Subject: Air gripper for our pick-and-place arms

Hello,

We run pick-and-place arms in our own plants, and our own fitters keep them going. We need a compressed-air gripper with two jaws that swing open and shut. It lifts round steel blanks, 17 mm across, and sets them in a fixture. The arm comes down over the end of the blank, which lies along the gripper's axis. We would take about 300 a year.

A blank weighs up to 0.4 kg, and the arm accelerates at up to 5 m/s². At 5.5 bar each jaw should press with at least 35 N, measured 36 mm from its pivot. The air is filtered and can rise to 7 bar. If a regulator fails, the housing must hold 10 bar. When open, the jaws should clear the blank by at least 2.5 mm all round. A full opening or closing may take 0.1 s.

The gripper goes into a split clamp with a 1 inch bore, 40 mm deep. It may stand 125 mm out of the clamp and, with its jaws open, measure 95 by 45 mm across. It may weigh 0.8 kg. Both hoses come along one side and end in #10-32 fittings. Our sensor bracket needs two #8-32 tapped holes, 14.3 mm apart, near the jaws. Please leave us a blank place for our asset number.

The halls are dry, 10 to 40 °C, with a little dust. We want two million cycles between overhauls. Our fitters have hand tools and a bench press, and our stores keep inch screws, pins and seals. Our blanks change now and then, so whatever touches them must come off without opening the rest, and go back to the same angle within 0.2°.

Regards,
Plant engineering

# The design

**What the blank asks of the jaws**

Lifting takes 0.4 × (9.8 + 5) = 5.9 N. Two jaws at 35 N, with friction of 0.2, hold 2 × 35 × 0.2 = 14 N, so the grip figure governs. It means 35 × 36 = 1,260 N·mm at each jaw. The worst working load on the mechanism comes at 7 bar when one jaw is blocked and takes the whole piston force.

**Turning air into grip**

1. *A 1 inch bore.* With a 5/16 inch rod, the closing side has 457 mm², which gives 251 N at 5.5 bar. Each jaw gets half, on a lever of 11.65 mm: 125.7 × 11.65 / 36 = 40.7 N before friction. A 7/8 inch bore gives only 30 N. To keep the same grip, each pivot would have to move about 4 mm outward, with a longer stroke and a wider head.

2. *Drive pins in a slotted yoke.* Links would also turn the jaws, but they add pin joints that wear. Here a 1/8 inch pin crosses each jaw's forked arm and runs in a slot of the yoke on the rod. Over the full stroke it slides only 0.4 mm along the slot. Its 0.04 mm of play lets the jaw move about 0.2°. One yoke drives both jaws, so they close together.
   - With one jaw blocked, 355 N bears on 9.3 mm of pin. The contact pressure is √(38 × 115,000 / (π × 1.59)) ≈ 940 MPa, so the yoke is 450 HB steel and the pins are hardened.

3. *Fingers that lean out.* The fingers lean 13° when they hold a 17 mm blank. Upright fingers on the same pivots would leave 2.3 mm of steel behind the vee's root, and the 9.6 mm screw holes would break through. The back of each V-block is bevelled by 13°, so the vees then stand parallel.

4. *Separate blocks.* A vee cut into the jaw would save screws, but every new blank would need new jaws. Each block has two screws on one diagonal and two dowels on the other. The dowels lie 16.2 mm apart with 0.03 mm of play, which is 0.11° either way. From one fitting to the next that could make 0.21°, so each block is turned clockwise against its dowels, seen from the screw heads, while its screws are tightened. The play then always falls on the same side.

**Getting at the seals**

5. *The cylinder opens toward the jaws.* If it opened at the flange, the flange would have to seal and hold 507 N at 10 bar, and the shank would come off for every seal. Instead, a gland closes the jaw end and a retaining ring holds it. The flange is only a mount, so two screws do. The price is a Ø29.4 throat that scallops both cheeks and leaves 4.35 mm at their middle.

6. *Seals that pass no sharp edge.* The ring groove lies in a 28.6 mm step, wider than both seals on their way in. They then meet 30° cones. The upper air passage opens into the gland's 26.5 mm seat, clear of the piston seal's path.

7. *Pivot pins that a press can free.* Each pin slides through most of its jaw and is tight only on the last 4.5 mm. It turns in two bronze bushes, one in each cheek. A blocked jaw puts about 190 N on each bush: 190 / (3.18 × 6.35) = 9.4 MPa. The pin bends at 190 × 6.35 / 3.16 = 380 MPa, which suits a hardened dowel.

**Keeping a short piston straight**

8. A blocked jaw pulls 6.2 mm off the rod's axis. The piston's wear ring and the rod bush take this as a couple. Fully open, they are 11.8 mm apart, so each carries 355 × 6.2 / 11.8 ≈ 190 N. That is 4.2 MPa on the bronze and 2.4 MPa on the filled PTFE. The piston's metal stays 0.2 mm off the bore.

9. The blank ends the closing stroke, or the blocks do when they meet. A rubber bumper ends the opening stroke against the bush's flange, after 3.6 mm.

**Housing, shank and hoses**

10. *An aluminium body.* It has about 50 cm³ of metal: 135 g in 6061-T6, but 390 g in steel, which would break the mass limit. Hard anodising gives the cylinder its running surface. The barrel is 38.1 mm square. The head widens to 44.45 mm, because at the barrel's width the pivot seats would break out of the side.

11. *A steel shank.* It is 25.38 mm across and 52 mm long. The flange's screw heads take 4.8 mm of that, which leaves enough for the 40 mm clamp. Two dowels clock the body on the flange.

12. *Ports where the wall is thick.* Both enter the left side, 12.7 mm in front of the centre line, beside the bore. Slanted 1.5 mm passages lead to the two ends of the cylinder. The flange has a dowel below the ports, since a screw hole there would run into the lower one. There are no cables. The bracket holes sit in the front cheek, slightly off centre.

**Making 300 a year**

Moulds and dies have too few pieces to serve, so nearly everything comes from bar or plate.

- Body: milled in four set-ups, passages drilled in a jig, hard anodised. The cylinder is bored 0.04 mm large and the coating closes it.
- Shank: turned, flange milled square, nickel plated.
- Jaws: 42CrMo4, milled soft, hardened to 46 HRC, then ground on the flanks and in the pin and dowel holes.
- V-blocks: C45, milled and reamed, with only the vee induction hardened.
- Yoke: milled from pre-hardened plate, so no later quench can distort the slots.
- Piston, gland and rod bush: turned, with the surfaces that must run true cut in one chucking.
- Rod: stainless 420, turned, tongue milled, ground for the seal.
- Bumper and name plate: laser cut from sheet.
- Bought: inch screws, dowels, seals, bushes, wear ring and retaining ring, and the check valve for the closing hose. The O-ring between rod and piston lies in the piston's socket. In the rod, a groove for an inch ring's 1.78 mm cord would leave only 0.6 mm of steel round the screw's thread.

**Assembly and overhaul**

1. Fit the piston's seal and wear ring, and the O-ring in its socket. Screw rod and piston together and add the bumper.
2. Lay the rod seal in the gland, press in the bush, fit the outer O-ring.
3. Press the drive pins into the jaws and the dowels into the blocks. Screw on the blocks, each turned clockwise against its dowels.
4. Press the flange dowels and pivot bushes into the body.
5. Lower in the piston, then the gland, and spring in the retaining ring.
6. Set the yoke on the rod's tongue. Slide each jaw in from its end of the slot and press in its pivot pin from the slip side.
7. Tighten the yoke screw between the vees to 2.5 N·m while the forks hold the yoke.
8. Bolt on the shank and glue on the plate.

Open the hand vent of the check valve in the closing hose before any work: trapped air still presses on the jaws and the gland. For new seals, undo the yoke screw, press out two pivot pins and work down to the piston. The shank stays on. Blocks come off with two screws each, and the fitting instructions have them turned clockwise again as they go back.

**Check against the brief**

| Target | Verdict |
|---|---|
| 35 N per jaw at 36 mm | 40.7 N before friction; to be tested |
| 0.4 kg at 5 m/s² | Lifting: met if the 35 N is confirmed, 14 N against 5.9 N. Swing of a long blank in sideways moves: to be worked out from its length, about 225 mm for a solid blank of 0.4 kg, and to be tested |
| 10 bar | Met by calculation: about 2.3 MPa in the wall at the gland seat, 6 MPa on the ring groove, where 6061-T6 yields at about 240 MPa; proof test to follow |
| 2.5 mm clear round the blank | Met: 3 mm at the blocks' lower edge |
| 0.1 s | 3.6 mm at 50 mm/s takes 0.07 s; to be tested |
| 1 inch clamp, 40 mm deep | Met: 25.38 mm across, 52 − 4.8 = 47.2 mm free |
| 125 mm out of the clamp | Met: 110.7 mm, with 40 mm of shank in the clamp and the jaws open |
| 95 × 45 mm | Met: 86 × 38.4 mm |
| 0.8 kg | Met: about 700 g by the volumes drawn: body 135 g, shank 256 g, jaws 113 g, V-blocks 100 g, the rest under 100 g |
| Hoses, bracket, asset number | Met: two #10-32 ports on the left side, two #8-32 holes 14.3 mm apart, a blank 26 × 13 mm plate |
| Two million cycles at 10 to 40 °C in a little dust | To be tested |
| Inch spares | Met: all screws, pins and seals; the O-ring between rod and piston is an AS568-011 |
| Blocks back within 0.2° | Met if each block is turned clockwise against its dowels, as the fitting instructions say; left to chance, the play allows up to 0.21° |

Weak spots, of which I accept only the third:

- Air alone holds the grip. If it fails, the blank can fall, so each gripper comes with a pilot-operated check valve with a hand vent. It goes in the closing hose, close to the gripper, and the opening hose pilots it; how long it holds a blank, and whether the jaws still open in 0.1 s, has to be tested.
- The mechanism is open, so dust reaches the greased slots. This stays open until the life test; if they wear too fast, the yoke needs a cover, which isn't in the model yet.
- The vees are parallel at one diameter only. Another size needs other blocks.
- Only its press fit keeps the rod bush from following the rod into the cylinder. At its loosest the fit has 0.014 mm of interference; its hold against the rod's drag must be worked out before release.
- A tight pivot pin may need up to 2.6 kN to move, an estimate still to be tested.

design.py (build123d, millimetres) builds the pieces and their assembly, and ends with product, the parts list, where each made piece names the folder of its shop programs. Its other words: bodies: what moves as one, the first standing still; joins: how the copies of a body hold; joints: a tree, each at 0 in the pose drawn; flexible: thin and springy; stops: copies that meet at the end of a range; loops: pins that close a linkage; order: each copy with the way it comes from, and how far; show: about six seconds of the product at work; stands: false if it is held, hung or bolted down; mounted: what a wall, door or bench holds; along: threaded on before the wire is fixed; part_of: the larger machine; yearly: how many are made in a year; spec: the ratings, loads, sizes and flows of such a product; drives: what moves each axis; tools: tool points with their payload; tolerances: datums, sizes and fits that matter, by piece.

FILE: design.py
"""Two-jaw angular air gripper on a round shank.

A double-acting piston carries a slotted yoke. A drive pin in the forked arm of each jaw runs in
the yoke, so the piston's outward stroke opens the jaws and its return closes their V-blocks.
"""
from collections import namedtuple
from math import asin, atan2, cos, degrees, hypot, pi, radians, sin, tan

from build123d import *


IN = 25.4
EDGE = 0.3  # broken edges
LEAD = 0.5  # lead-in of bores, spigots and shaft ends
FIT = 0.04  # clearance of a slip fit, off the shaft
DRILL_POINT = 140

# Unified threads (ASME B1.1): major diameter, pitch, tap drill, clearance drill
Thread = namedtuple("Thread", "d pitch core clear")
NO10 = Thread(0.190 * IN, IN / 32, 4.05, 5.1)  # #10-32 UNF
NO8 = Thread(0.164 * IN, IN / 32, 3.45, 4.4)  # #8-32 UNC
MOUTH = 0.2  # countersink of tapped and drilled holes

# Screws (ASME B18.3): thread, length, head diameter, head height, key
Screw = namedtuple("Screw", "thread length head_d head_h key")
CAP_SCREW = Screw(NO10, IN / 2, 7.8, 4.8, 5 / 32 * IN)
YOKE_SCREW = Screw(NO10, 3 / 4 * IN, 9.1, 2.5, IN / 8)
PISTON_SCREW = Screw(NO8, 3 / 8 * IN, 6.8, 2.2, 5 / 64 * IN)
KNURLS, KNURL_DEPTH = 40, 0.12

# Locating dowels, 3/16 inch (ASME B18.8.2): tight in the blocks and the body, a slip fit in the fingers and the flange
DOWEL_D, DOWEL_L = 4.77, 3 / 8 * IN
DOWEL_CORE, DOWEL_TIGHT, DOWEL_SLIP = 4.55, 4.75, 4.8
DOWEL_DEPTH, DOWEL_DRILL = IN / 4, 7.5  # the dowel stops where the reamer ends

# Seals: bore, cord; drawn at their free sizes
PISTON_SEAL = (20.29, 2.62)
ROD_SEAL = (7.65, 1.78)
GLAND_SEAL = (23.52, 1.78)
ROD_O_RING = (7.65, 1.78)

# Shank: fits the 1 inch split clamp of a pick-and-place arm
SHANK_D, SHANK_L = IN, 52
SHANK_CHAMFER = 0.8
SHANK_FIT, SHANK_ROOT = 0.02, 0.8
FLANGE_D, FLANGE_T = 2 * IN, 4.4
BOLT_XY = 14.3
BOLTS = [(BOLT_XY, -BOLT_XY), (-BOLT_XY, BOLT_XY)]
FLANGE_DOWELS = [(x, -y) for x, y in BOLTS]  # on the other diagonal
BOLT_TAP, BOLT_DRILL = 10.2, 12.5
PILOT_D, PILOT_H, PILOT_DEPTH, PILOT_PLAY = IN / 2, 2.5, 3, 0.15

# Body: heights from its underside
BODY_W, HEAD_W = 1.5 * IN, 1.75 * IN
BODY_H, HEAD_Z = 52, 33
SLOT_Z, SIDE_PLAY = 40, 0.15
PIVOT_X, PIVOT_Z = 17.5, 47.25
BRACKET_X, BRACKET_Z = (-5 / 16 * IN, IN / 4), BODY_H - IN / 4  # two spare #8-32 holes; the pair stands off the centre line
PORT_Y, PORT_Z = -IN / 2, (12.8, 27.1)  # #10-32 air ports: the lower opens the jaws, the upper closes them
PORT_TAP, PORT_DRILL = 5.5, 7.5
PASSAGE_D, PASSAGE_L = 1.5, 15
PASSAGE_ANGLE, PASSAGE_SPLAY, PASSAGE_CROSS = 15, 10, 4  # each slants toward the bore and away from the piston, and crosses its port's axis so deep
THROAT_D = 29.4  # the way in for piston and gland; it scallops both cheeks
STEP_D = 1.125 * IN  # takes the retaining ring; wider than the seals, which pass its groove untouched
SEAT_D, SEAT_Z = 26.5, 27.4  # the gland's seat; the upper passage opens into it, so that no seal rubs its edge
BORE_D = IN
HARDCOAT = 0.04  # cylinder and seat are bored so much larger, and the hard anodising closes them to size
SEAL_LEAD = 30  # flank of the cones that the seals pass
GROOVE_D, GROOVE_W = 30.4, 1.47  # groove for a 1-1/8 inch internal ring (ASME B18.27, NA2-112)
RING_T, RING_SECTION, RING_LUG, RING_GAP = 1.27, 2.9, 4.4, 7

# Name plate: foil, left blank
PLATE_W, PLATE_H, PLATE_R, PLATE_T, PLATE_Z = 26, 13, 3, 0.3, 9.9

# Pivots: hardened 1/8 inch dowels (ASME B18.8.2), tight in the jaws, turning in bronze bushes
PIN_D, PIN_HOLE = 3.18, 3.165  # the hole is ground H6, a press fit for every dowel of the standard
PIVOT_SLIP, PIVOT_LAND = 3.2, 4.5  # the pin slides in by hand and lines the jaw up; only the far land grips, and a hand press frees it
BUSH_D = 3 / 16 * IN
BUSH_L, BUSH_BORE, BUSH_PRESS = IN / 4, 3.22, 0.04  # pressed in on a sizing mandrel, which leaves this bore

# Jaw: from its pivot, the finger along z, the arm toward -x
JAW_W, FINGER_T, FINGER_L = 3 / 4 * IN, IN / 4, 45.8
HEEL, ARM_L, ARM_TIP, ARM_SLOPE, ELBOW_R = 5.5, 15.7, 4.8, 15, 3.2
JAW_EDGE = 0.2
FORK_W, FORK_L = 3 / 8 * IN, 9.7
ANCHOR_D, ANCHOR_Z = 3 / 32 * IN, 9.5
FINGER_HOLE_Y, FINGER_HOLE_Z = 5, (27, 39.7)
BLOCK_SCREWS = [(-FINGER_HOLE_Y, FINGER_HOLE_Z[0]), (FINGER_HOLE_Y, FINGER_HOLE_Z[1])]
BLOCK_DOWELS = [(-y, z) for y, z in BLOCK_SCREWS]  # the other diagonal; the dowels end halfway through the finger
DRIVE_PIN = (-11.5, -2)

# V-block: from the top edge of its back, which is bevelled to the lean of the finger
BLOCK_L, BLOCK_H, BLOCK_BEVEL = 20, IN, 13
VEE_DEPTH = 7.2  # a 90 degree vee
VEE_RELIEF_D, VEE_RELIEF_DEPTH = 1.5, 7.3  # rounds its root for the quench
BLOCK_TAP, BLOCK_DRILL = 7.8, 9.6

# Travel: the blocks meet with the fingers leaning out by SHUT, and their faces are parallel at BLOCK_BEVEL
SHUT = 7
STROKE = 3.6  # until the bumper meets the rod bush, 12 degrees past parallel (13 once air lifts the gland to its ring)
OVERTRAVEL = 2  # without blocks the fingers close 3 degrees past upright

# Yoke
YOKE_D, YOKE_W, YOKE_TOP = 3 / 4 * IN, 9.3, 55
YOKE_H, YOKE_SLOT = 14.2, 3.22
YOKE_BEVEL = 1  # clears the roots of the forks when the jaws are wide open
YOKE_WAIST = 8.1  # between the roots of the two slots
TONGUE_W, TONGUE_H = 6.4, 1.6  # keys the rod to the yoke
TONGUE_D, TONGUE_EDGE, ROD_LEAD = 7, 0.2, 20  # the tongue passes inside the rod seal's lips, and a cone of this flank opens them

# Piston, rod and gland
PISTON_H, PISTON_HUB, PISTON_HUB_H = 11.5, 19, 1.7
PISTON_PLAY, PISTON_LAND = 0.4, 1  # only the wear ring and the seal touch the bore
WEAR_RING_W, WEAR_RING_T, WEAR_RING_GAP = IN / 8, 1.57, 1.5  # the piston's bearing, split on a slant
WEAR_GROOVE_D, WEAR_GROOVE_W = 22.2, 3.3
PISTON_GROOVE_D, PISTON_GROOVE_W = 21, 3.4
SOCKET_DEPTH, HEAD_ROOM_D, HEAD_ROOM_DEPTH = 5, 7.5, 4
SOCKET_GROOVE_D, SOCKET_GROOVE_W, SOCKET_GROOVE_Z = 10.6, 2.4, 1.5  # for the rod's O-ring, from the socket's floor; in the rod it would cut too near the screw's thread
ROD_D, ROD_PLAY = 5 / 16 * IN, 0.06  # the bush closes by up to 0.03 as it is pressed in
ROD_END_D = 6.6  # the rod's end enters the O-ring in the socket, and a cone opens it
ROD_TAP, ROD_DRILL = 7.8, 9.6
BUMPER_BORE, BUMPER_D, BUMPER_T = 7.6, 14, 1.5
GLAND_Z, GLAND_H, GLAND_BOSS_D, GLAND_BOSS_H = 29.5, 6.3, 16, 2.3
GLAND_FLANGE_D, GLAND_FLANGE_T = 28.4, 1.3
GLAND_GROOVE_D, GLAND_GROOVE_W, GLAND_GROOVE_Z = 23.7, 2.4, 1.1
GLAND_BORE, GLAND_LIP_D, SEAL_ROOM = 10.8, 8.2, 2.4
GUIDE_L, GUIDE_FLANGE_D, GUIDE_FLANGE_T, GUIDE_PRESS = 5, 14, 1, 0.05

# Air: rated and highest working pressure in N/mm2
RATED_AIR, PEAK_AIR = 0.55, 0.7
JAW_FORCE, JAW_REACH = 35, 36  # the least grip of a jaw at the rated pressure, in N, so far from its pivot


def on_jaw(point, lean):
    """Where a point (x, z) of the right jaw lies in the body."""
    (x, z), a = point, radians(lean)
    return PIVOT_X + x * cos(a) + z * sin(a), PIVOT_Z - x * sin(a) + z * cos(a)


def lean_at(stroke):
    """Lean of the fingers with the piston so far out."""
    x, z = DRIVE_PIN
    return degrees(asin((DRIVE_Z + stroke - PIVOT_Z) / hypot(x, z)) + atan2(-z, -x))


BASE = SHANK_L + FLANGE_T
SLOT_W = JAW_W + SIDE_PLAY
DRIVE_X, DRIVE_Z = on_jaw(DRIVE_PIN, SHUT)
PISTON_Z = GLAND_Z - GUIDE_FLANGE_T - BUMPER_T - STROKE - PISTON_H
FLOOR_Z = PISTON_Z - OVERTRAVEL
GROOVE_Z = GLAND_Z + GLAND_H
LEDGE_Z = GROOVE_Z - GLAND_FLANGE_T
YOKE_Z = YOKE_TOP - YOKE_H
YOKE_SLOT_Z = round(DRIVE_Z - YOKE_Z, 2)
ROD_Z = PISTON_Z + PISTON_H - SOCKET_DEPTH
ROD_L = YOKE_Z + TONGUE_H - ROD_Z
WEAR_GROOVE_Z = PISTON_HUB_H + PISTON_LAND
PISTON_GROOVE_Z = WEAR_GROOVE_Z + WEAR_GROOVE_W + PISTON_LAND
TONGUE_L = TONGUE_H + EDGE
ELBOW = (-FINGER_T / 2, ARM_TIP + (ARM_L - FINGER_T / 2) * tan(radians(ARM_SLOPE)))
JAW_OUTLINE = [(FINGER_T / 2, -HEEL), (FINGER_T / 2, FINGER_L), (-FINGER_T / 2, FINGER_L), ELBOW, (-ARM_L, ARM_TIP), (-ARM_L, -HEEL)]
BLOCK_OUTLINE = [(0, 0), (-BLOCK_L, 0), (-BLOCK_L, -BLOCK_H), (-BLOCK_H * tan(radians(BLOCK_BEVEL)), -BLOCK_H)]
BLOCK_BACK = Rot(0, BLOCK_BEVEL, 0) * Pos(0, 0, -FINGER_L)  # carries the finger's heights on to the block's back
PASSAGE_WAYS = [(1, tan(radians(PASSAGE_ANGLE)), side * tan(radians(PASSAGE_SPLAY)) / cos(radians(PASSAGE_ANGLE))) for side in (-1, 1)]
PASSAGES = [((-BODY_W / 2, PORT_Y - PASSAGE_CROSS * way[1], z - PASSAGE_CROSS * way[2]), way) for z, way in zip(PORT_Z, PASSAGE_WAYS)]

UP = (Align.CENTER, Align.CENTER, Align.MIN)
DOWN = (Align.CENTER, Align.CENTER, Align.MAX)


def point_length(d):
    return d / 2 / tan(radians(DRILL_POINT / 2))


def cone_length(step, flank=SEAL_LEAD):
    """Length of a seal's lead-in that narrows by step on the radius."""
    return step / tan(radians(flank))


def facing(origin, normal):
    """A place on a face, its z pointing out of the metal."""
    return Plane(origin, z_dir=normal).location


def countersink(d, size=MOUTH):
    Cone(d / 2, d / 2 + size, size, align=DOWN, mode=Mode.SUBTRACT)


def drilled(d, depth):
    Cylinder(d / 2, depth, align=DOWN, mode=Mode.SUBTRACT)
    with Locations((0, 0, -depth)):
        Cone(0, d / 2, point_length(d), align=DOWN, mode=Mode.SUBTRACT)


def tapped(thread, full, depth):
    """A blind hole with its full thread and its drilled depth."""
    drilled(thread.core, depth)
    Cylinder(thread.d / 2, full, align=DOWN, mode=Mode.SUBTRACT)
    countersink(thread.d)


def dowel_seat():
    """A blind hole, reamed tight for a locating dowel."""
    drilled(DOWEL_CORE, DOWEL_DRILL)
    Cylinder(DOWEL_TIGHT / 2, DOWEL_DEPTH, align=DOWN, mode=Mode.SUBTRACT)
    countersink(DOWEL_TIGHT, EDGE)


def make_body():
    bore, seat, step, throat = (BORE_D + HARDCOAT) / 2, (SEAT_D + HARDCOAT) / 2, STEP_D / 2, THROAT_D / 2
    with BuildPart() as body:
        with BuildSketch() as barrel:
            Rectangle(BODY_W, BODY_W)
            chamfer(barrel.vertices(), EDGE)
        extrude(amount=HEAD_Z)
        with BuildSketch(Plane.XY.offset(HEAD_Z)) as head:
            Rectangle(HEAD_W, BODY_W)
            chamfer(head.vertices(), EDGE)
        extrude(amount=BODY_H - HEAD_Z)
        ends = body.faces().sort_by(Axis.Z)
        chamfer(ends[0].edges() + ends[-1].edges(), EDGE)
        # Jaw slot, with a lead-in at both ends
        with BuildSketch(Plane.XY.offset(SLOT_Z)):
            Rectangle(HEAD_W, SLOT_W)
            with GridLocations(HEAD_W, SLOT_W, 2, 2):
                RegularPolygon(EDGE, 4)
        extrude(amount=BODY_H - SLOT_Z, mode=Mode.SUBTRACT)
        # Cylinder, gland seat, the step with its ring groove, and the throat; a cone leads into each but the throat
        with BuildSketch(Plane.XZ):
            Polygon((0, FLOOR_Z), (bore, FLOOR_Z), (bore, SEAT_Z - cone_length(seat - bore)), (seat, SEAT_Z),
                    (seat, LEDGE_Z - cone_length(LEAD)), (seat + LEAD, LEDGE_Z), (step, LEDGE_Z),
                    (step, GROOVE_Z), (GROOVE_D / 2, GROOVE_Z), (GROOVE_D / 2, GROOVE_Z + GROOVE_W), (step, GROOVE_Z + GROOVE_W),
                    (step, SLOT_Z - cone_length(throat - step)), (throat, SLOT_Z), (throat, BODY_H), (0, BODY_H), align=None)
        revolve(axis=Axis.Z, mode=Mode.SUBTRACT)
        # Bush seats, in line through both cheeks
        with Locations(*[facing((x, side * BODY_W / 2, PIVOT_Z), (0, side, 0)) for x in (-PIVOT_X, PIVOT_X) for side in (-1, 1)]):
            Cylinder(BUSH_D / 2, BODY_W / 2, align=DOWN, mode=Mode.SUBTRACT)
            countersink(BUSH_D)
        # Spare holes through the front cheek, for a bracket
        with Locations(*[facing((x, -BODY_W / 2, BRACKET_Z), (0, -1, 0)) for x in BRACKET_X]):
            Cylinder(NO8.d / 2, BODY_W / 2, align=DOWN, mode=Mode.SUBTRACT)
            countersink(NO8.d)
        # Air ports, and their passages into the two ends of the cylinder
        with Locations(*[facing((-BODY_W / 2, PORT_Y, z), (-1, 0, 0)) for z in PORT_Z]):
            tapped(NO10, PORT_TAP, PORT_DRILL)
        with Locations(*[facing(start, way) for start, way in PASSAGES]):
            Cylinder(PASSAGE_D / 2, PASSAGE_L, align=UP, mode=Mode.SUBTRACT)
        # Underside: pilot pocket, bolt holes and dowel seats
        with Locations(facing((0, 0, 0), (0, 0, -1))):
            Cylinder(PILOT_D / 2, PILOT_DEPTH, align=DOWN, mode=Mode.SUBTRACT)
            countersink(PILOT_D, LEAD)
        with Locations(*[facing((x, y, 0), (0, 0, -1)) for x, y in BOLTS]):
            tapped(NO10, BOLT_TAP, BOLT_DRILL)
        with Locations(*[facing((x, y, 0), (0, 0, -1)) for x, y in FLANGE_DOWELS]):
            dowel_seat()
    return body.part


def make_shank():
    shank, pilot = (SHANK_D - SHANK_FIT) / 2, (PILOT_D - PILOT_PLAY) / 2
    with BuildPart() as part:
        with BuildSketch(Plane.XY.offset(SHANK_L)):
            Circle(FLANGE_D / 2)
            Rectangle(BODY_W, BODY_W, mode=Mode.INTERSECT)
        extrude(amount=FLANGE_T)
        chamfer(part.edges().group_by(Axis.Z)[0], EDGE)
        with BuildSketch(Plane.XZ):
            Polygon((0, 0), (shank - SHANK_CHAMFER, 0), (shank, SHANK_CHAMFER), (shank, BASE), (pilot, BASE),
                    (pilot, BASE + PILOT_H - LEAD), (pilot - LEAD, BASE + PILOT_H), (0, BASE + PILOT_H), align=None)
        revolve(axis=Axis.Z)
        fillet(part.edges().filter_by(GeomType.CIRCLE).filter_by_position(Axis.Z, SHANK_L, SHANK_L).sort_by(SortBy.RADIUS)[0], SHANK_ROOT)
        with Locations(*[(x, y, BASE) for x, y in BOLTS]):
            Hole(NO10.clear / 2, FLANGE_T)
            countersink(NO10.clear)
        with Locations(*[(x, y, BASE) for x, y in FLANGE_DOWELS]):
            Hole(DOWEL_SLIP / 2, FLANGE_T)
            countersink(DOWEL_SLIP, EDGE)
    return part.part


def make_jaw():
    with BuildPart() as jaw:
        with BuildSketch(Plane.XZ) as side:
            Polygon(*JAW_OUTLINE, align=None)
            fillet(side.vertices().sort_by_distance((*ELBOW, 0))[1:], EDGE)
            fillet(side.vertices().sort_by_distance((*ELBOW, 0))[0], ELBOW_R)
        extrude(amount=JAW_W / 2, both=True)
        flanks = jaw.faces().sort_by(Axis.Y)
        chamfer(flanks[0].edges() + flanks[-1].edges(), JAW_EDGE)
        # Fork for the yoke, with a lead-in
        with BuildSketch(Plane.XY.offset(-HEEL)):
            with Locations((-ARM_L, 0)):
                Rectangle(FORK_L, FORK_W, align=(Align.MIN, Align.CENTER))
                with GridLocations(0, FORK_W, 1, 2):
                    RegularPolygon(EDGE, 4)
        extrude(amount=HEEL + ANCHOR_Z, mode=Mode.SUBTRACT)
        # Pivot pin, drive pin, and the empty cross hole at the elbow
        for (x, z), d in (((0, 0), PIN_HOLE), (DRIVE_PIN, PIN_HOLE), ((0, ANCHOR_Z), ANCHOR_D)):
            with Locations(*[facing((x, side * JAW_W / 2, z), (0, side, 0)) for side in (-1, 1)]):
                Cylinder(d / 2, JAW_W / 2, align=DOWN, mode=Mode.SUBTRACT)
                countersink(d, EDGE if d == PIN_HOLE else JAW_EDGE / 2)
        # The pivot hole is a slip fit up to its land
        with Locations(facing((0, -JAW_W / 2, 0), (0, -1, 0))):
            Cylinder(PIVOT_SLIP / 2, JAW_W - PIVOT_LAND, align=DOWN, mode=Mode.SUBTRACT)
        # Tooling holes: two for screws, and two for dowels with a lead-in
        for d, holes in ((NO10.clear, BLOCK_SCREWS), (DOWEL_SLIP, BLOCK_DOWELS)):
            with Locations(*[facing((FINGER_T / 2, y, z), (1, 0, 0)) for y, z in holes]):
                Hole(d / 2, FINGER_T)
                countersink(d)
        with Locations(*[facing((-FINGER_T / 2, y, z), (-1, 0, 0)) for y, z in BLOCK_DOWELS]):
            countersink(DOWEL_SLIP, EDGE)
    return jaw.part


def make_v_block():
    with BuildPart() as block:
        with BuildSketch(Plane.XZ) as side:
            Polygon(*BLOCK_OUTLINE, align=None)
            fillet(side.vertices(), EDGE)
        extrude(amount=JAW_W / 2, both=True)
        flanks = block.faces().sort_by(Axis.Y)
        chamfer(flanks[0].edges() + flanks[-1].edges(), JAW_EDGE)
        with BuildSketch():
            with Locations((-BLOCK_L, 0)):
                RegularPolygon(VEE_DEPTH, 4)
                SlotOverall(2 * VEE_RELIEF_DEPTH, VEE_RELIEF_D)
        extrude(amount=-BLOCK_H, mode=Mode.SUBTRACT)
        with Locations(*[BLOCK_BACK * facing((0, y, z), (1, 0, 0)) for y, z in BLOCK_SCREWS]):
            tapped(NO10, BLOCK_TAP, BLOCK_DRILL)
        with Locations(*[BLOCK_BACK * facing((0, y, z), (1, 0, 0)) for y, z in BLOCK_DOWELS]):
            dowel_seat()
    return block.part


def make_yoke():
    with BuildPart() as yoke:
        with BuildSketch():
            Circle(YOKE_D / 2)
            Rectangle(YOKE_D + 1, YOKE_W, mode=Mode.INTERSECT)
        extrude(amount=YOKE_H)
        chamfer(yoke.edges().group_by(Axis.Z)[-1], JAW_EDGE)
        chamfer(yoke.edges().group_by(Axis.Z)[0].filter_by(GeomType.CIRCLE), YOKE_BEVEL)
        with Locations((0, 0, YOKE_H)):
            Hole(NO10.clear / 2, YOKE_H)
            countersink(NO10.clear)
        # A slot for each drive pin, with a lead-in on both lips, and the keyway for the rod's tongue
        with BuildSketch(Plane.XZ):
            with Locations((YOKE_WAIST / 2, YOKE_SLOT_Z)):
                Rectangle(YOKE_D, YOKE_SLOT, align=(Align.MIN, Align.CENTER))
            mirror(about=Plane.YZ)
            Rectangle(TONGUE_W, 2 * TONGUE_H)
            with GridLocations(TONGUE_W, 0, 2, 1):
                RegularPolygon(EDGE, 4)
        extrude(amount=YOKE_W, both=True, mode=Mode.SUBTRACT)
        lips = yoke.edges().filter_by(GeomType.CIRCLE).filter_by_position(Axis.Z, YOKE_SLOT_Z - YOKE_SLOT, YOKE_SLOT_Z + YOKE_SLOT)
        chamfer(lips, LEAD)
    return yoke.part


def make_piston():
    rim, hub, socket = (BORE_D - PISTON_PLAY) / 2, PISTON_HUB / 2, ROD_D / 2
    with BuildPart() as piston:
        with BuildSketch(Plane.XZ):
            Polygon((HEAD_ROOM_D / 2, 0), (hub, 0), (hub, PISTON_HUB_H), (rim - EDGE, PISTON_HUB_H), (rim, PISTON_HUB_H + EDGE),
                    (rim, PISTON_H - cone_length(EDGE)), (rim - EDGE, PISTON_H),
                    (socket + EDGE, PISTON_H), (socket, PISTON_H - cone_length(EDGE)), (socket, PISTON_H - SOCKET_DEPTH),
                    (NO8.clear / 2, PISTON_H - SOCKET_DEPTH), (NO8.clear / 2, HEAD_ROOM_DEPTH), (HEAD_ROOM_D / 2, HEAD_ROOM_DEPTH), align=None)
            # Grooves for the wear ring, as far from the rod bush as it can lie, and for the seal
            for d, width, z in ((WEAR_GROOVE_D, WEAR_GROOVE_W, WEAR_GROOVE_Z), (PISTON_GROOVE_D, PISTON_GROOVE_W, PISTON_GROOVE_Z)):
                with Locations((d / 2, z)):
                    Rectangle(rim, width, align=Align.MIN, mode=Mode.SUBTRACT)
            # Groove in the socket for the rod's O-ring
            with Locations((0, PISTON_H - SOCKET_DEPTH + SOCKET_GROOVE_Z)):
                Rectangle(SOCKET_GROOVE_D / 2, SOCKET_GROOVE_W, align=Align.MIN, mode=Mode.SUBTRACT)
        revolve(axis=Axis.Z)
    return piston.part


def make_rod():
    r, end, neck = (ROD_D - ROD_PLAY) / 2, ROD_END_D / 2, TONGUE_D / 2
    with BuildPart() as rod:
        with BuildSketch(Plane.XZ):
            Polygon((0, 0), (end, 0), (r, cone_length(r - end)),
                    (r, ROD_L - TONGUE_L - cone_length(r - neck, ROD_LEAD)), (neck, ROD_L - TONGUE_L),
                    (neck, ROD_L - TONGUE_EDGE), (neck - TONGUE_EDGE, ROD_L), (0, ROD_L), align=None)
        revolve(axis=Axis.Z)
        with Locations(facing((0, 0, 0), (0, 0, -1))):
            tapped(NO8, ROD_TAP, ROD_DRILL)
        with Locations((0, 0, ROD_L)):
            tapped(NO10, ROD_TAP, ROD_DRILL)
            with GridLocations(TONGUE_W - FIT + ROD_D, 0, 2, 1):
                Box(ROD_D, ROD_D, TONGUE_L, align=DOWN, mode=Mode.SUBTRACT)
    return rod.part


def make_gland():
    rim, root, bore, lip = (SEAT_D - FIT) / 2, GLAND_GROOVE_D / 2, GLAND_BORE / 2, GLAND_LIP_D / 2
    groove, flange, top = GLAND_GROOVE_Z, GLAND_H - GLAND_FLANGE_T, GLAND_H + GLAND_BOSS_H
    with BuildPart() as gland:
        with BuildSketch(Plane.XZ):
            Polygon((bore + EDGE, 0), (rim - EDGE, 0), (rim, EDGE), (rim, groove), (root, groove), (root, groove + GLAND_GROOVE_W),
                    (rim, groove + GLAND_GROOVE_W), (rim, flange), (GLAND_FLANGE_D / 2, flange), (GLAND_FLANGE_D / 2, GLAND_H),
                    (GLAND_BOSS_D / 2, GLAND_H), (GLAND_BOSS_D / 2, top), (lip, top),
                    (lip, GUIDE_L + SEAL_ROOM), (bore, GUIDE_L + SEAL_ROOM), (bore, cone_length(EDGE)), align=None)
        revolve(axis=Axis.Z)
    return gland.part


def make_rod_bush():
    bore, sleeve = ROD_D / 2, (GLAND_BORE + GUIDE_PRESS) / 2
    with BuildPart() as bush:
        with BuildSketch(Plane.XZ):
            Polygon((bore + EDGE, -GUIDE_FLANGE_T), (GUIDE_FLANGE_D / 2, -GUIDE_FLANGE_T), (GUIDE_FLANGE_D / 2, 0), (sleeve, 0),
                    (sleeve, GUIDE_L - cone_length(EDGE)), (sleeve - EDGE, GUIDE_L), (bore, GUIDE_L), (bore, EDGE - GUIDE_FLANGE_T), align=None)
        revolve(axis=Axis.Z)
    return bush.part


def make_name_plate():
    with BuildPart() as plate:
        with BuildSketch():
            RectangleRounded(PLATE_W, PLATE_H, PLATE_R)
        extrude(amount=PLATE_T)
    return plate.part


def make_pivot_bush():
    with BuildPart() as bush:
        Cylinder((BUSH_D + BUSH_PRESS) / 2, BUSH_L, align=DOWN)
        Hole(BUSH_BORE / 2)
        chamfer(bush.edges().filter_by(GeomType.CIRCLE), 0.1)
    return bush.part


def dowel(d, length):
    with BuildPart() as pin:
        Cylinder(d / 2, length)
        fillet(pin.edges().filter_by(GeomType.CIRCLE), EDGE)
    return pin.part


def make_pivot_pin():
    return dowel(PIN_D, BODY_W)


def make_drive_pin():
    return dowel(PIN_D, JAW_W)


def make_locating_dowel():
    return dowel(DOWEL_D, DOWEL_L)


def socket_screw(screw, button=False, knurled=False):
    r, head, h = screw.thread.d / 2, screw.head_d / 2, screw.head_h
    with BuildPart() as part:
        with BuildSketch(Plane.XZ):
            with BuildLine():
                Polyline((0, h), (0, -screw.length), (r - LEAD, -screw.length), (r, LEAD - screw.length), (r, 0), (head, 0))
                if button:
                    crown = 0.65 * screw.key
                    Line((head, 0), (head, h / 5))
                    RadiusArc((head, h / 5), (crown, h), -1.2 * head)
                else:
                    crown = head - h / 6
                    Line((head, 0), (head, h - h / 6))
                    RadiusArc((head, h - h / 6), (crown, h), -h / 6)
                Line((crown, h), (0, h))
            make_face()
        revolve(axis=Axis.Z)
        with BuildSketch(Plane.XY.offset(h)):
            RegularPolygon(screw.key / 2, 6, major_radius=False)
        extrude(amount=-0.6 * h, mode=Mode.SUBTRACT)
        if knurled:
            with BuildSketch(Plane.XY.offset(h / 5)):
                with PolarLocations(head, KNURLS):
                    RegularPolygon(KNURL_DEPTH, 4)
            extrude(amount=h, mode=Mode.SUBTRACT)
            # The seam where the knurl ends
            with BuildSketch(Plane.XZ):
                with Locations((head, h / 5)):
                    RegularPolygon(1.5 * KNURL_DEPTH, 4)
            revolve(axis=Axis.Z, mode=Mode.SUBTRACT)
    return part.part


def make_cap_screw():
    return socket_screw(CAP_SCREW, knurled=True)


def make_yoke_screw():
    return socket_screw(YOKE_SCREW, button=True)


def make_piston_screw():
    return socket_screw(PISTON_SCREW)


def o_ring(bore, cord):
    with BuildPart() as ring:
        Torus((bore + cord) / 2, cord / 2)
    return ring.part


def quad_ring(bore, cord):
    with BuildPart() as ring:
        with BuildSketch(Plane.XZ):
            with Locations(((bore + cord) / 2, 0)):
                Rectangle(0.75 * cord, 0.75 * cord)
                with GridLocations(0.56 * cord, 0.56 * cord, 2, 2):
                    Circle(0.22 * cord)
        revolve(axis=Axis.Z)
    return ring.part


def make_piston_seal():
    return quad_ring(*PISTON_SEAL)


def make_rod_seal():
    return quad_ring(*ROD_SEAL)


def make_gland_seal():
    return o_ring(*GLAND_SEAL)


def make_rod_o_ring():
    return o_ring(*ROD_O_RING)


def make_wear_ring():
    with BuildPart() as ring:
        Cylinder(WEAR_GROOVE_D / 2 + WEAR_RING_T, WEAR_RING_W)
        Hole(WEAR_GROOVE_D / 2)
        with Locations((0, WEAR_GROOVE_D / 2, 0)):
            Box(WEAR_RING_GAP, 4 * WEAR_RING_T, 3 * WEAR_RING_W, rotation=(0, 45, 0), mode=Mode.SUBTRACT)
    return ring.part


def make_bumper():
    with BuildPart() as bumper:
        Cylinder(BUMPER_D / 2, BUMPER_T, align=UP)
        Hole(BUMPER_BORE / 2)
    return bumper.part


def make_retaining_ring():
    r = GROOVE_D / 2
    with BuildPart() as ring:
        with BuildSketch():
            Circle(r)
            with Locations((0, RING_SECTION / 5)):
                Circle(r - 0.8 * RING_SECTION, mode=Mode.SUBTRACT)
            with Locations((0, r)):
                Rectangle(RING_GAP, r, mode=Mode.SUBTRACT)
            with PolarLocations(r - RING_LUG / 2 - EDGE, 2, 70, 40, endpoint=True):
                Circle(RING_LUG / 2)
                Circle(RING_LUG / 5, mode=Mode.SUBTRACT)
        extrude(amount=RING_T)
    return ring.part


def height(z):
    return Location((0, 0, BASE + z))


# Both jaws are the same piece, half a turn apart
LEFT, RIGHT = (Location((0, 0, BASE), (0, 0, turn)) * Location((PIVOT_X, 0, PIVOT_Z), (0, SHUT, 0)) for turn in (180, 0))
JAWS = (LEFT, RIGHT)
BLOCK_SEAT = Location((-FINGER_T / 2, 0, 0)) * BLOCK_BACK.inverse()
ALONG_Y = Rot(90, 0, 0)
DOWEL_SEAT = Location((0, 0, DOWEL_L / 2 - DOWEL_DEPTH))

if __name__ == "__main__":
    jaw, v_block, cap_screw = make_jaw(), make_v_block(), make_cap_screw()
    pivot_bush, pivot_pin, drive_pin, locating_dowel = make_pivot_bush(), make_pivot_pin(), make_drive_pin(), make_locating_dowel()
    assembly = Compound(children=[
        height(0) * make_body(),  # Body-1
        Location() * make_shank(),  # Shank-1
        *[facing((x, y, SHANK_L), (0, 0, -1)) * cap_screw for x, y in BOLTS],  # Flange screw
        *[facing((x, y, BASE), (0, 0, -1)) * DOWEL_SEAT * locating_dowel for x, y in FLANGE_DOWELS],  # Flange dowel
        *[facing((x, side * BODY_W / 2, BASE + PIVOT_Z), (0, side, 0)) * pivot_bush for side in (-1, 1) for x in (-PIVOT_X, PIVOT_X)],  # Pivot bush
        Location((0, -BODY_W / 2, BASE + PLATE_Z)) * ALONG_Y * make_name_plate(),  # Name plate-1
        height(GLAND_Z) * make_gland(),  # Gland-1
        height(GLAND_Z) * make_rod_bush(),  # Rod bush-1
        height(GLAND_Z + GUIDE_L + SEAL_ROOM / 2) * make_rod_seal(),  # Rod seal-1
        height(GLAND_Z + GLAND_GROOVE_Z + GLAND_GROOVE_W / 2) * make_gland_seal(),  # Gland seal-1
        height(GROOVE_Z) * make_retaining_ring(),  # Retaining ring-1
        height(PISTON_Z) * make_piston(),  # Piston-1
        height(PISTON_Z + PISTON_GROOVE_Z + PISTON_GROOVE_W / 2) * make_piston_seal(),  # Piston seal-1
        height(PISTON_Z + WEAR_GROOVE_Z + WEAR_GROOVE_W / 2) * make_wear_ring(),  # Wear ring-1
        facing((0, 0, BASE + PISTON_Z + HEAD_ROOM_DEPTH), (0, 0, -1)) * make_piston_screw(),  # Piston screw-1
        height(PISTON_Z + PISTON_H) * make_bumper(),  # Bumper-1
        height(ROD_Z) * make_rod(),  # Rod-1
        height(ROD_Z + SOCKET_GROOVE_Z + SOCKET_GROOVE_W / 2) * make_rod_o_ring(),  # Rod O-ring-1
        height(YOKE_Z) * make_yoke(),  # Yoke-1
        height(YOKE_TOP) * make_yoke_screw(),  # Yoke screw-1
        *[place * jaw for place in JAWS],  # Jaw
        *[place * ALONG_Y * pivot_pin for place in JAWS],  # Pivot pin
        *[place * Location((DRIVE_PIN[0], 0, DRIVE_PIN[1])) * ALONG_Y * drive_pin for place in JAWS],  # Drive pin
        *[place * BLOCK_SEAT * v_block for place in JAWS],  # V-block
        *[place * facing((FINGER_T / 2, y, z), (1, 0, 0)) * cap_screw for place in JAWS for y, z in BLOCK_SCREWS],  # Block screw
        *[place * facing((-FINGER_T / 2, y, z), (1, 0, 0)) * DOWEL_SEAT * locating_dowel for place in JAWS for y, z in BLOCK_DOWELS],  # Block dowel
    ])


def bought_screw(name, screw, grams):
    thread = {"male": True, "d": screw.thread.d, "pitch": screw.thread.pitch, "from": [0, 0, 0], "to": [0, 0, -screw.length]}
    return {"bought": f"{name}, with locking patch", "material": "alloy steel 42CrMo4", "finish": "blackened steel", "grams": grams, "threads": [thread]}


def bought_seal(name):
    return {"bought": name, "material": "rubber NBR", "finish": "black rubber"}


def bought_dowel(name):
    return {"bought": name, "material": "bearing steel 100Cr6", "finish": "blackened steel"}


def fitted_jaw(n, side):
    """The bench steps for a jaw with its drive pin and its block."""
    outward = [side * cos(radians(SHUT)), 0, -sin(radians(SHUT))]
    pair = (2 * n - 1, 2 * n)
    return {"group": f"fitted jaw {n}", "steps": [
        {"put": [f"Jaw-{n}"]},
        {"put": [f"Drive pin-{n}"], "from": [0, -1, 0], "travel": 24},
        {"group": f"dowelled block {n}", "steps": [{"put": [f"V-block-{n}"]}, {"put": [f"Block dowel-{k}" for k in pair], "from": outward, "travel": 12}]},
        {"put": [f"@dowelled block {n}"], "from": [-v for v in outward], "travel": 20},
        {"put": [f"Block screw-{k}" for k in pair], "from": outward, "travel": 16},  # with the block turned clockwise against its dowels, seen from the heads
    ]}


PUSH_AREA = pi / 4 * BORE_D ** 2
PULL_AREA = PUSH_AREA - pi / 4 * ROD_D ** 2
SWING = lean_at(STROKE) - SHUT
GRIP_POINT = list((RIGHT * BLOCK_SEAT * Location((-BLOCK_L, 0, -BLOCK_H / 2))).position)
GRIPPING = on_jaw(DRIVE_PIN, BLOCK_BEVEL)[1] - DRIVE_Z  # the stroke at which the vees lie parallel, on a bar 17 across

product = {
    "name": "Two-jaw angular air gripper",
    "yearly": 300,
    "pieces": {
        "Body": {"folder": "body", "material": "aluminium 6061-T6", "finish": "#69645d anodised aluminium"},
        "Shank": {"folder": "shank", "material": "free-cutting steel 11SMnPb30", "finish": "#7d7976 nickel plated steel"},
        "Jaw": {"folder": "jaw", "material": "alloy steel 42CrMo4", "finish": "#574d42 steel"},
        "V-block": {"folder": "v_block", "material": "steel C45", "finish": "#66625e steel"},
        "Yoke": {"folder": "yoke", "material": "wear steel 450 HB", "finish": "#6b6258 steel"},  # pre-hardened plate, cut as sold
        "Piston": {"folder": "piston", "material": "aluminium 6061-T6", "finish": "aluminium"},
        "Rod": {"folder": "rod", "material": "stainless steel 420", "finish": "stainless steel"},
        "Gland": {"folder": "gland", "material": "aluminium 6061-T6", "finish": "aluminium"},
        "Rod bush": {"folder": "rod_bush", "material": "phosphor bronze", "finish": "bronze"},
        "Name plate": {"folder": "name_plate", "material": "aluminium 1050-H14", "finish": "aluminium"},
        "Bumper": {"folder": "bumper", "material": "rubber NBR", "finish": "black rubber"},
        "Pivot bush": {"bought": "oil-impregnated plain bush SAE 841, 1/8 x 3/16 x 1/4 in", "material": "sintered bronze", "finish": "bronze"},
        "Pivot pin": bought_dowel("hardened and ground dowel pin ASME B18.8.2, 1/8 x 1-1/2 in"),
        "Drive pin": bought_dowel("hardened and ground dowel pin ASME B18.8.2, 1/8 x 3/4 in"),
        "Flange dowel": bought_dowel("hardened and ground dowel pin ASME B18.8.2, 3/16 x 3/8 in"),
        "Block dowel": bought_dowel("hardened and ground dowel pin ASME B18.8.2, 3/16 x 3/8 in"),
        "Flange screw": bought_screw("socket cap screw ASME B18.3, #10-32 x 1/2 in", CAP_SCREW, 3),
        "Block screw": bought_screw("socket cap screw ASME B18.3, #10-32 x 1/2 in", CAP_SCREW, 3),
        "Yoke screw": bought_screw("button head socket screw ASME B18.3, #10-32 x 3/4 in", YOKE_SCREW, 3),
        "Piston screw": bought_screw("low head socket cap screw ASME B18.3, #8-32 x 3/8 in", PISTON_SCREW, 1.4),
        "Piston seal": bought_seal("quad ring seal AS568-117, 20.29 x 2.62, NBR 70"),
        "Wear ring": {"bought": "split piston wear ring for a 1 in bore, 1/8 wide x 0.062 in, filled PTFE", "material": "PTFE", "finish": "brown plastic", "flexible": True},
        "Rod seal": bought_seal("quad ring seal AS568-011, 7.65 x 1.78, NBR 70"),
        "Gland seal": bought_seal("O-ring AS568-021, 23.52 x 1.78, NBR 70"),
        "Rod O-ring": bought_seal("O-ring AS568-011, 7.65 x 1.78, NBR 70"),
        "Retaining ring": {"bought": "internal retaining ring (circlip) ASME B18.27 NA2-112, for a 1-1/8 in bore", "material": "spring steel", "finish": "blackened steel", "flexible": True},
    },
    "bodies": {
        "housing": ["Body-1"],
        "piston": ["Piston-1", "Piston seal-1", "Wear ring-1", "Piston screw-1", "Bumper-1", "Rod-1", "Rod O-ring-1", "Yoke-1", "Yoke screw-1"],
        "left jaw": ["Jaw-1", "Pivot pin-1", "Drive pin-1", "V-block-1", "Block screw-1", "Block screw-2", "Block dowel-1", "Block dowel-2"],
        "right jaw": ["Jaw-2", "Pivot pin-2", "Drive pin-2", "V-block-2", "Block screw-3", "Block screw-4", "Block dowel-3", "Block dowel-4"],
    },
    "joins": [
        *[[f"Pivot bush-{n}", "Body-1", "press"] for n in (1, 2, 3, 4)],
        *[[f"{pin}-{n}", f"Jaw-{n}", "press"] for pin in ("Pivot pin", "Drive pin") for n in (1, 2)],
        *[[f"Flange dowel-{n}", "Body-1", "press"] for n in (1, 2)],
        *[[f"Block dowel-{n}", f"V-block-{(n + 1) // 2}", "press"] for n in (1, 2, 3, 4)],
        ["Rod bush-1", "Gland-1", "press"],
        ["Retaining ring-1", "Body-1", "snap"],
        ["Name plate-1", "Body-1", "glue"],
    ],
    # Only its press fit keeps the rod bush from following the rod into the cylinder
    "tolerances": {
        "Gland": {"features": [{"at": [GLAND_BORE / 2, 0, GUIDE_L / 2], "size": "H7", "ra": 0.8}]},
        "Rod bush": {"features": [{"at": [(GLAND_BORE + GUIDE_PRESS) / 2, 0, GUIDE_L / 2], "size": "h7", "ra": 0.8}]},
    },
    # The ranges start where the blocks meet; with the blocks off, the piston runs OVERTRAVEL further in
    "joints": [
        {"name": "stroke", "type": "slide", "on": "housing", "moves": "piston", "at": [0, 0, BASE + GLAND_Z], "axis": [0, 0, 1], "range": [0, STROKE]},
        {"name": "left swing", "type": "hinge", "on": "housing", "moves": "left jaw", "at": [-PIVOT_X, 0, BASE + PIVOT_Z], "axis": [0, -1, 0], "range": [0, SWING]},
        {"name": "right swing", "type": "hinge", "on": "housing", "moves": "right jaw", "at": [PIVOT_X, 0, BASE + PIVOT_Z], "axis": [0, 1, 0], "range": [0, SWING]},
    ],
    "loops": [
        {"between": ["piston", name], "type": "slot", "at": [side * DRIVE_X, 0, BASE + DRIVE_Z], "axis": [0, 1, 0], "along": [1, 0, 0]}
        for name, side in (("left jaw", -1), ("right jaw", 1))
    ],
    "stops": [
        {"joint": "stroke", "at": 0, "between": ["V-block-1", "V-block-2"]},
        {"joint": "stroke", "at": STROKE, "between": ["Bumper-1", "Rod bush-1"]},
    ],
    # One supply: filtered air at 3 to 7 bar from the machine's four-way valve. The lower port feeds the piston's
    # full face and opens the jaws; the upper port feeds its rod side and closes them,
    # through a pilot-operated check valve in the hose. There are no electrics.
    "drives": [{"joint": "stroke", "by": ["Body-1", "Piston-1"], "rated": round(PULL_AREA * RATED_AIR), "peak": round(PULL_AREA * PEAK_AIR), "speed": 50}],
    "tools": [{"on": "V-block-2", "at": GRIP_POINT, "payload_kg": 0.4}],  # both blocks share the load
    "order": [
        {"group": "piston and rod", "steps": [
            {"put": ["Piston-1"]},
            {"put": ["Piston seal-1"], "from": [0, 0, 1], "travel": 10},
            {"put": ["Wear ring-1"], "from": [0, 0, -1], "travel": 10},
            {"put": ["Rod O-ring-1"], "from": [0, 0, 1], "travel": 10},
            {"put": ["Rod-1"], "from": [0, 0, 1], "travel": 10},
            {"put": ["Piston screw-1"], "from": [0, 0, -1], "travel": 16},
            {"put": ["Bumper-1"], "from": [0, 0, 1], "travel": 24},
        ]},
        {"group": "gland", "steps": [
            {"put": ["Gland-1"]},
            {"put": ["Rod seal-1"], "from": [0, 0, -1], "travel": 12},
            {"put": ["Rod bush-1"], "from": [0, 0, -1], "travel": 10},
            {"put": ["Gland seal-1"], "from": [0, 0, -1], "travel": 10},
        ]},
        fitted_jaw(1, -1),
        fitted_jaw(2, 1),
        {"put": ["Body-1"]},
        {"put": ["Flange dowel-1", "Flange dowel-2"], "from": [0, 0, -1], "travel": 12},
        {"put": ["Pivot bush-1", "Pivot bush-2"], "from": [0, -1, 0], "travel": 12},
        {"put": ["Pivot bush-3", "Pivot bush-4"], "from": [0, 1, 0], "travel": 12},
        {"put": ["@piston and rod"], "from": [0, 0, 1], "travel": 45},
        {"put": ["@gland"], "from": [0, 0, 1], "travel": 30},
        {"put": ["Retaining ring-1"], "from": [0, 0, 1], "travel": 20},
        {"put": ["Yoke-1"], "from": [0, 0, 1], "travel": 16},
        {"put": ["@fitted jaw 1"], "from": [-1, 0, 0], "travel": 28},
        {"put": ["Pivot pin-1"], "from": [0, 1, 0], "travel": 42},  # each from its jaw's slip side; a flat ram stops on the cheek
        {"put": ["@fitted jaw 2"], "from": [1, 0, 0], "travel": 28},
        {"put": ["Pivot pin-2"], "from": [0, -1, 0], "travel": 42},
        {"put": ["Yoke screw-1"], "from": [0, 0, 1], "travel": 60},  # down between the vees; 2.5 N m, once the forks centre the yoke and hold it against turning
        {"put": ["Shank-1"], "from": [0, 0, -1], "travel": 10},
        {"put": ["Flange screw-1", "Flange screw-2"], "from": [0, 0, -1], "travel": 16},
        {"put": ["Name plate-1"], "from": [0, -1, 0], "travel": 5},
    ],
    "show": [
        {"move": {"stroke": STROKE}, "seconds": 1.2},
        {"move": {"stroke": GRIPPING}, "seconds": 1},
        {"move": {"stroke": GRIPPING}, "seconds": 1.2},
        {"move": {"stroke": STROKE}, "seconds": 1},
        {"move": {"stroke": 0}, "seconds": 1.4},
    ],
    "stands": False,
    "mounted": ["Shank-1"],
    "part_of": "pick-and-place arm",
    "spec": {
        "size": [61, BODY_W, 150],
        "grams": 725,
        "work": [{"drive": "stroke", "by": "fluid", "out": "right swing", "travel": SWING, "newtons": 2 * JAW_FORCE * JAW_REACH, "rated": round(PULL_AREA * RATED_AIR)}],  # both jaws' moments, counted on one
        "loads": [
            {"in": "Body-1", "bar": 10},
            *[{"joint": name, "newton_metres": round(-DRIVE_PIN[0] * PUSH_AREA * PEAK_AIR / 2000, 1)} for name in ("left swing", "right swing")],
        ],
        "flows": [
            {"of": "air", "bar": 10 * PEAK_AIR, "in": [1 - BODY_W / 2, PORT_Y, BASE + port], "out": [0, 1.5 - BORE_D / 2, BASE + chamber], "bore": 1.2}
            for port, chamber in zip(PORT_Z, (FLOOR_Z + 1, GLAND_Z - 1.5))
        ],
    },
}
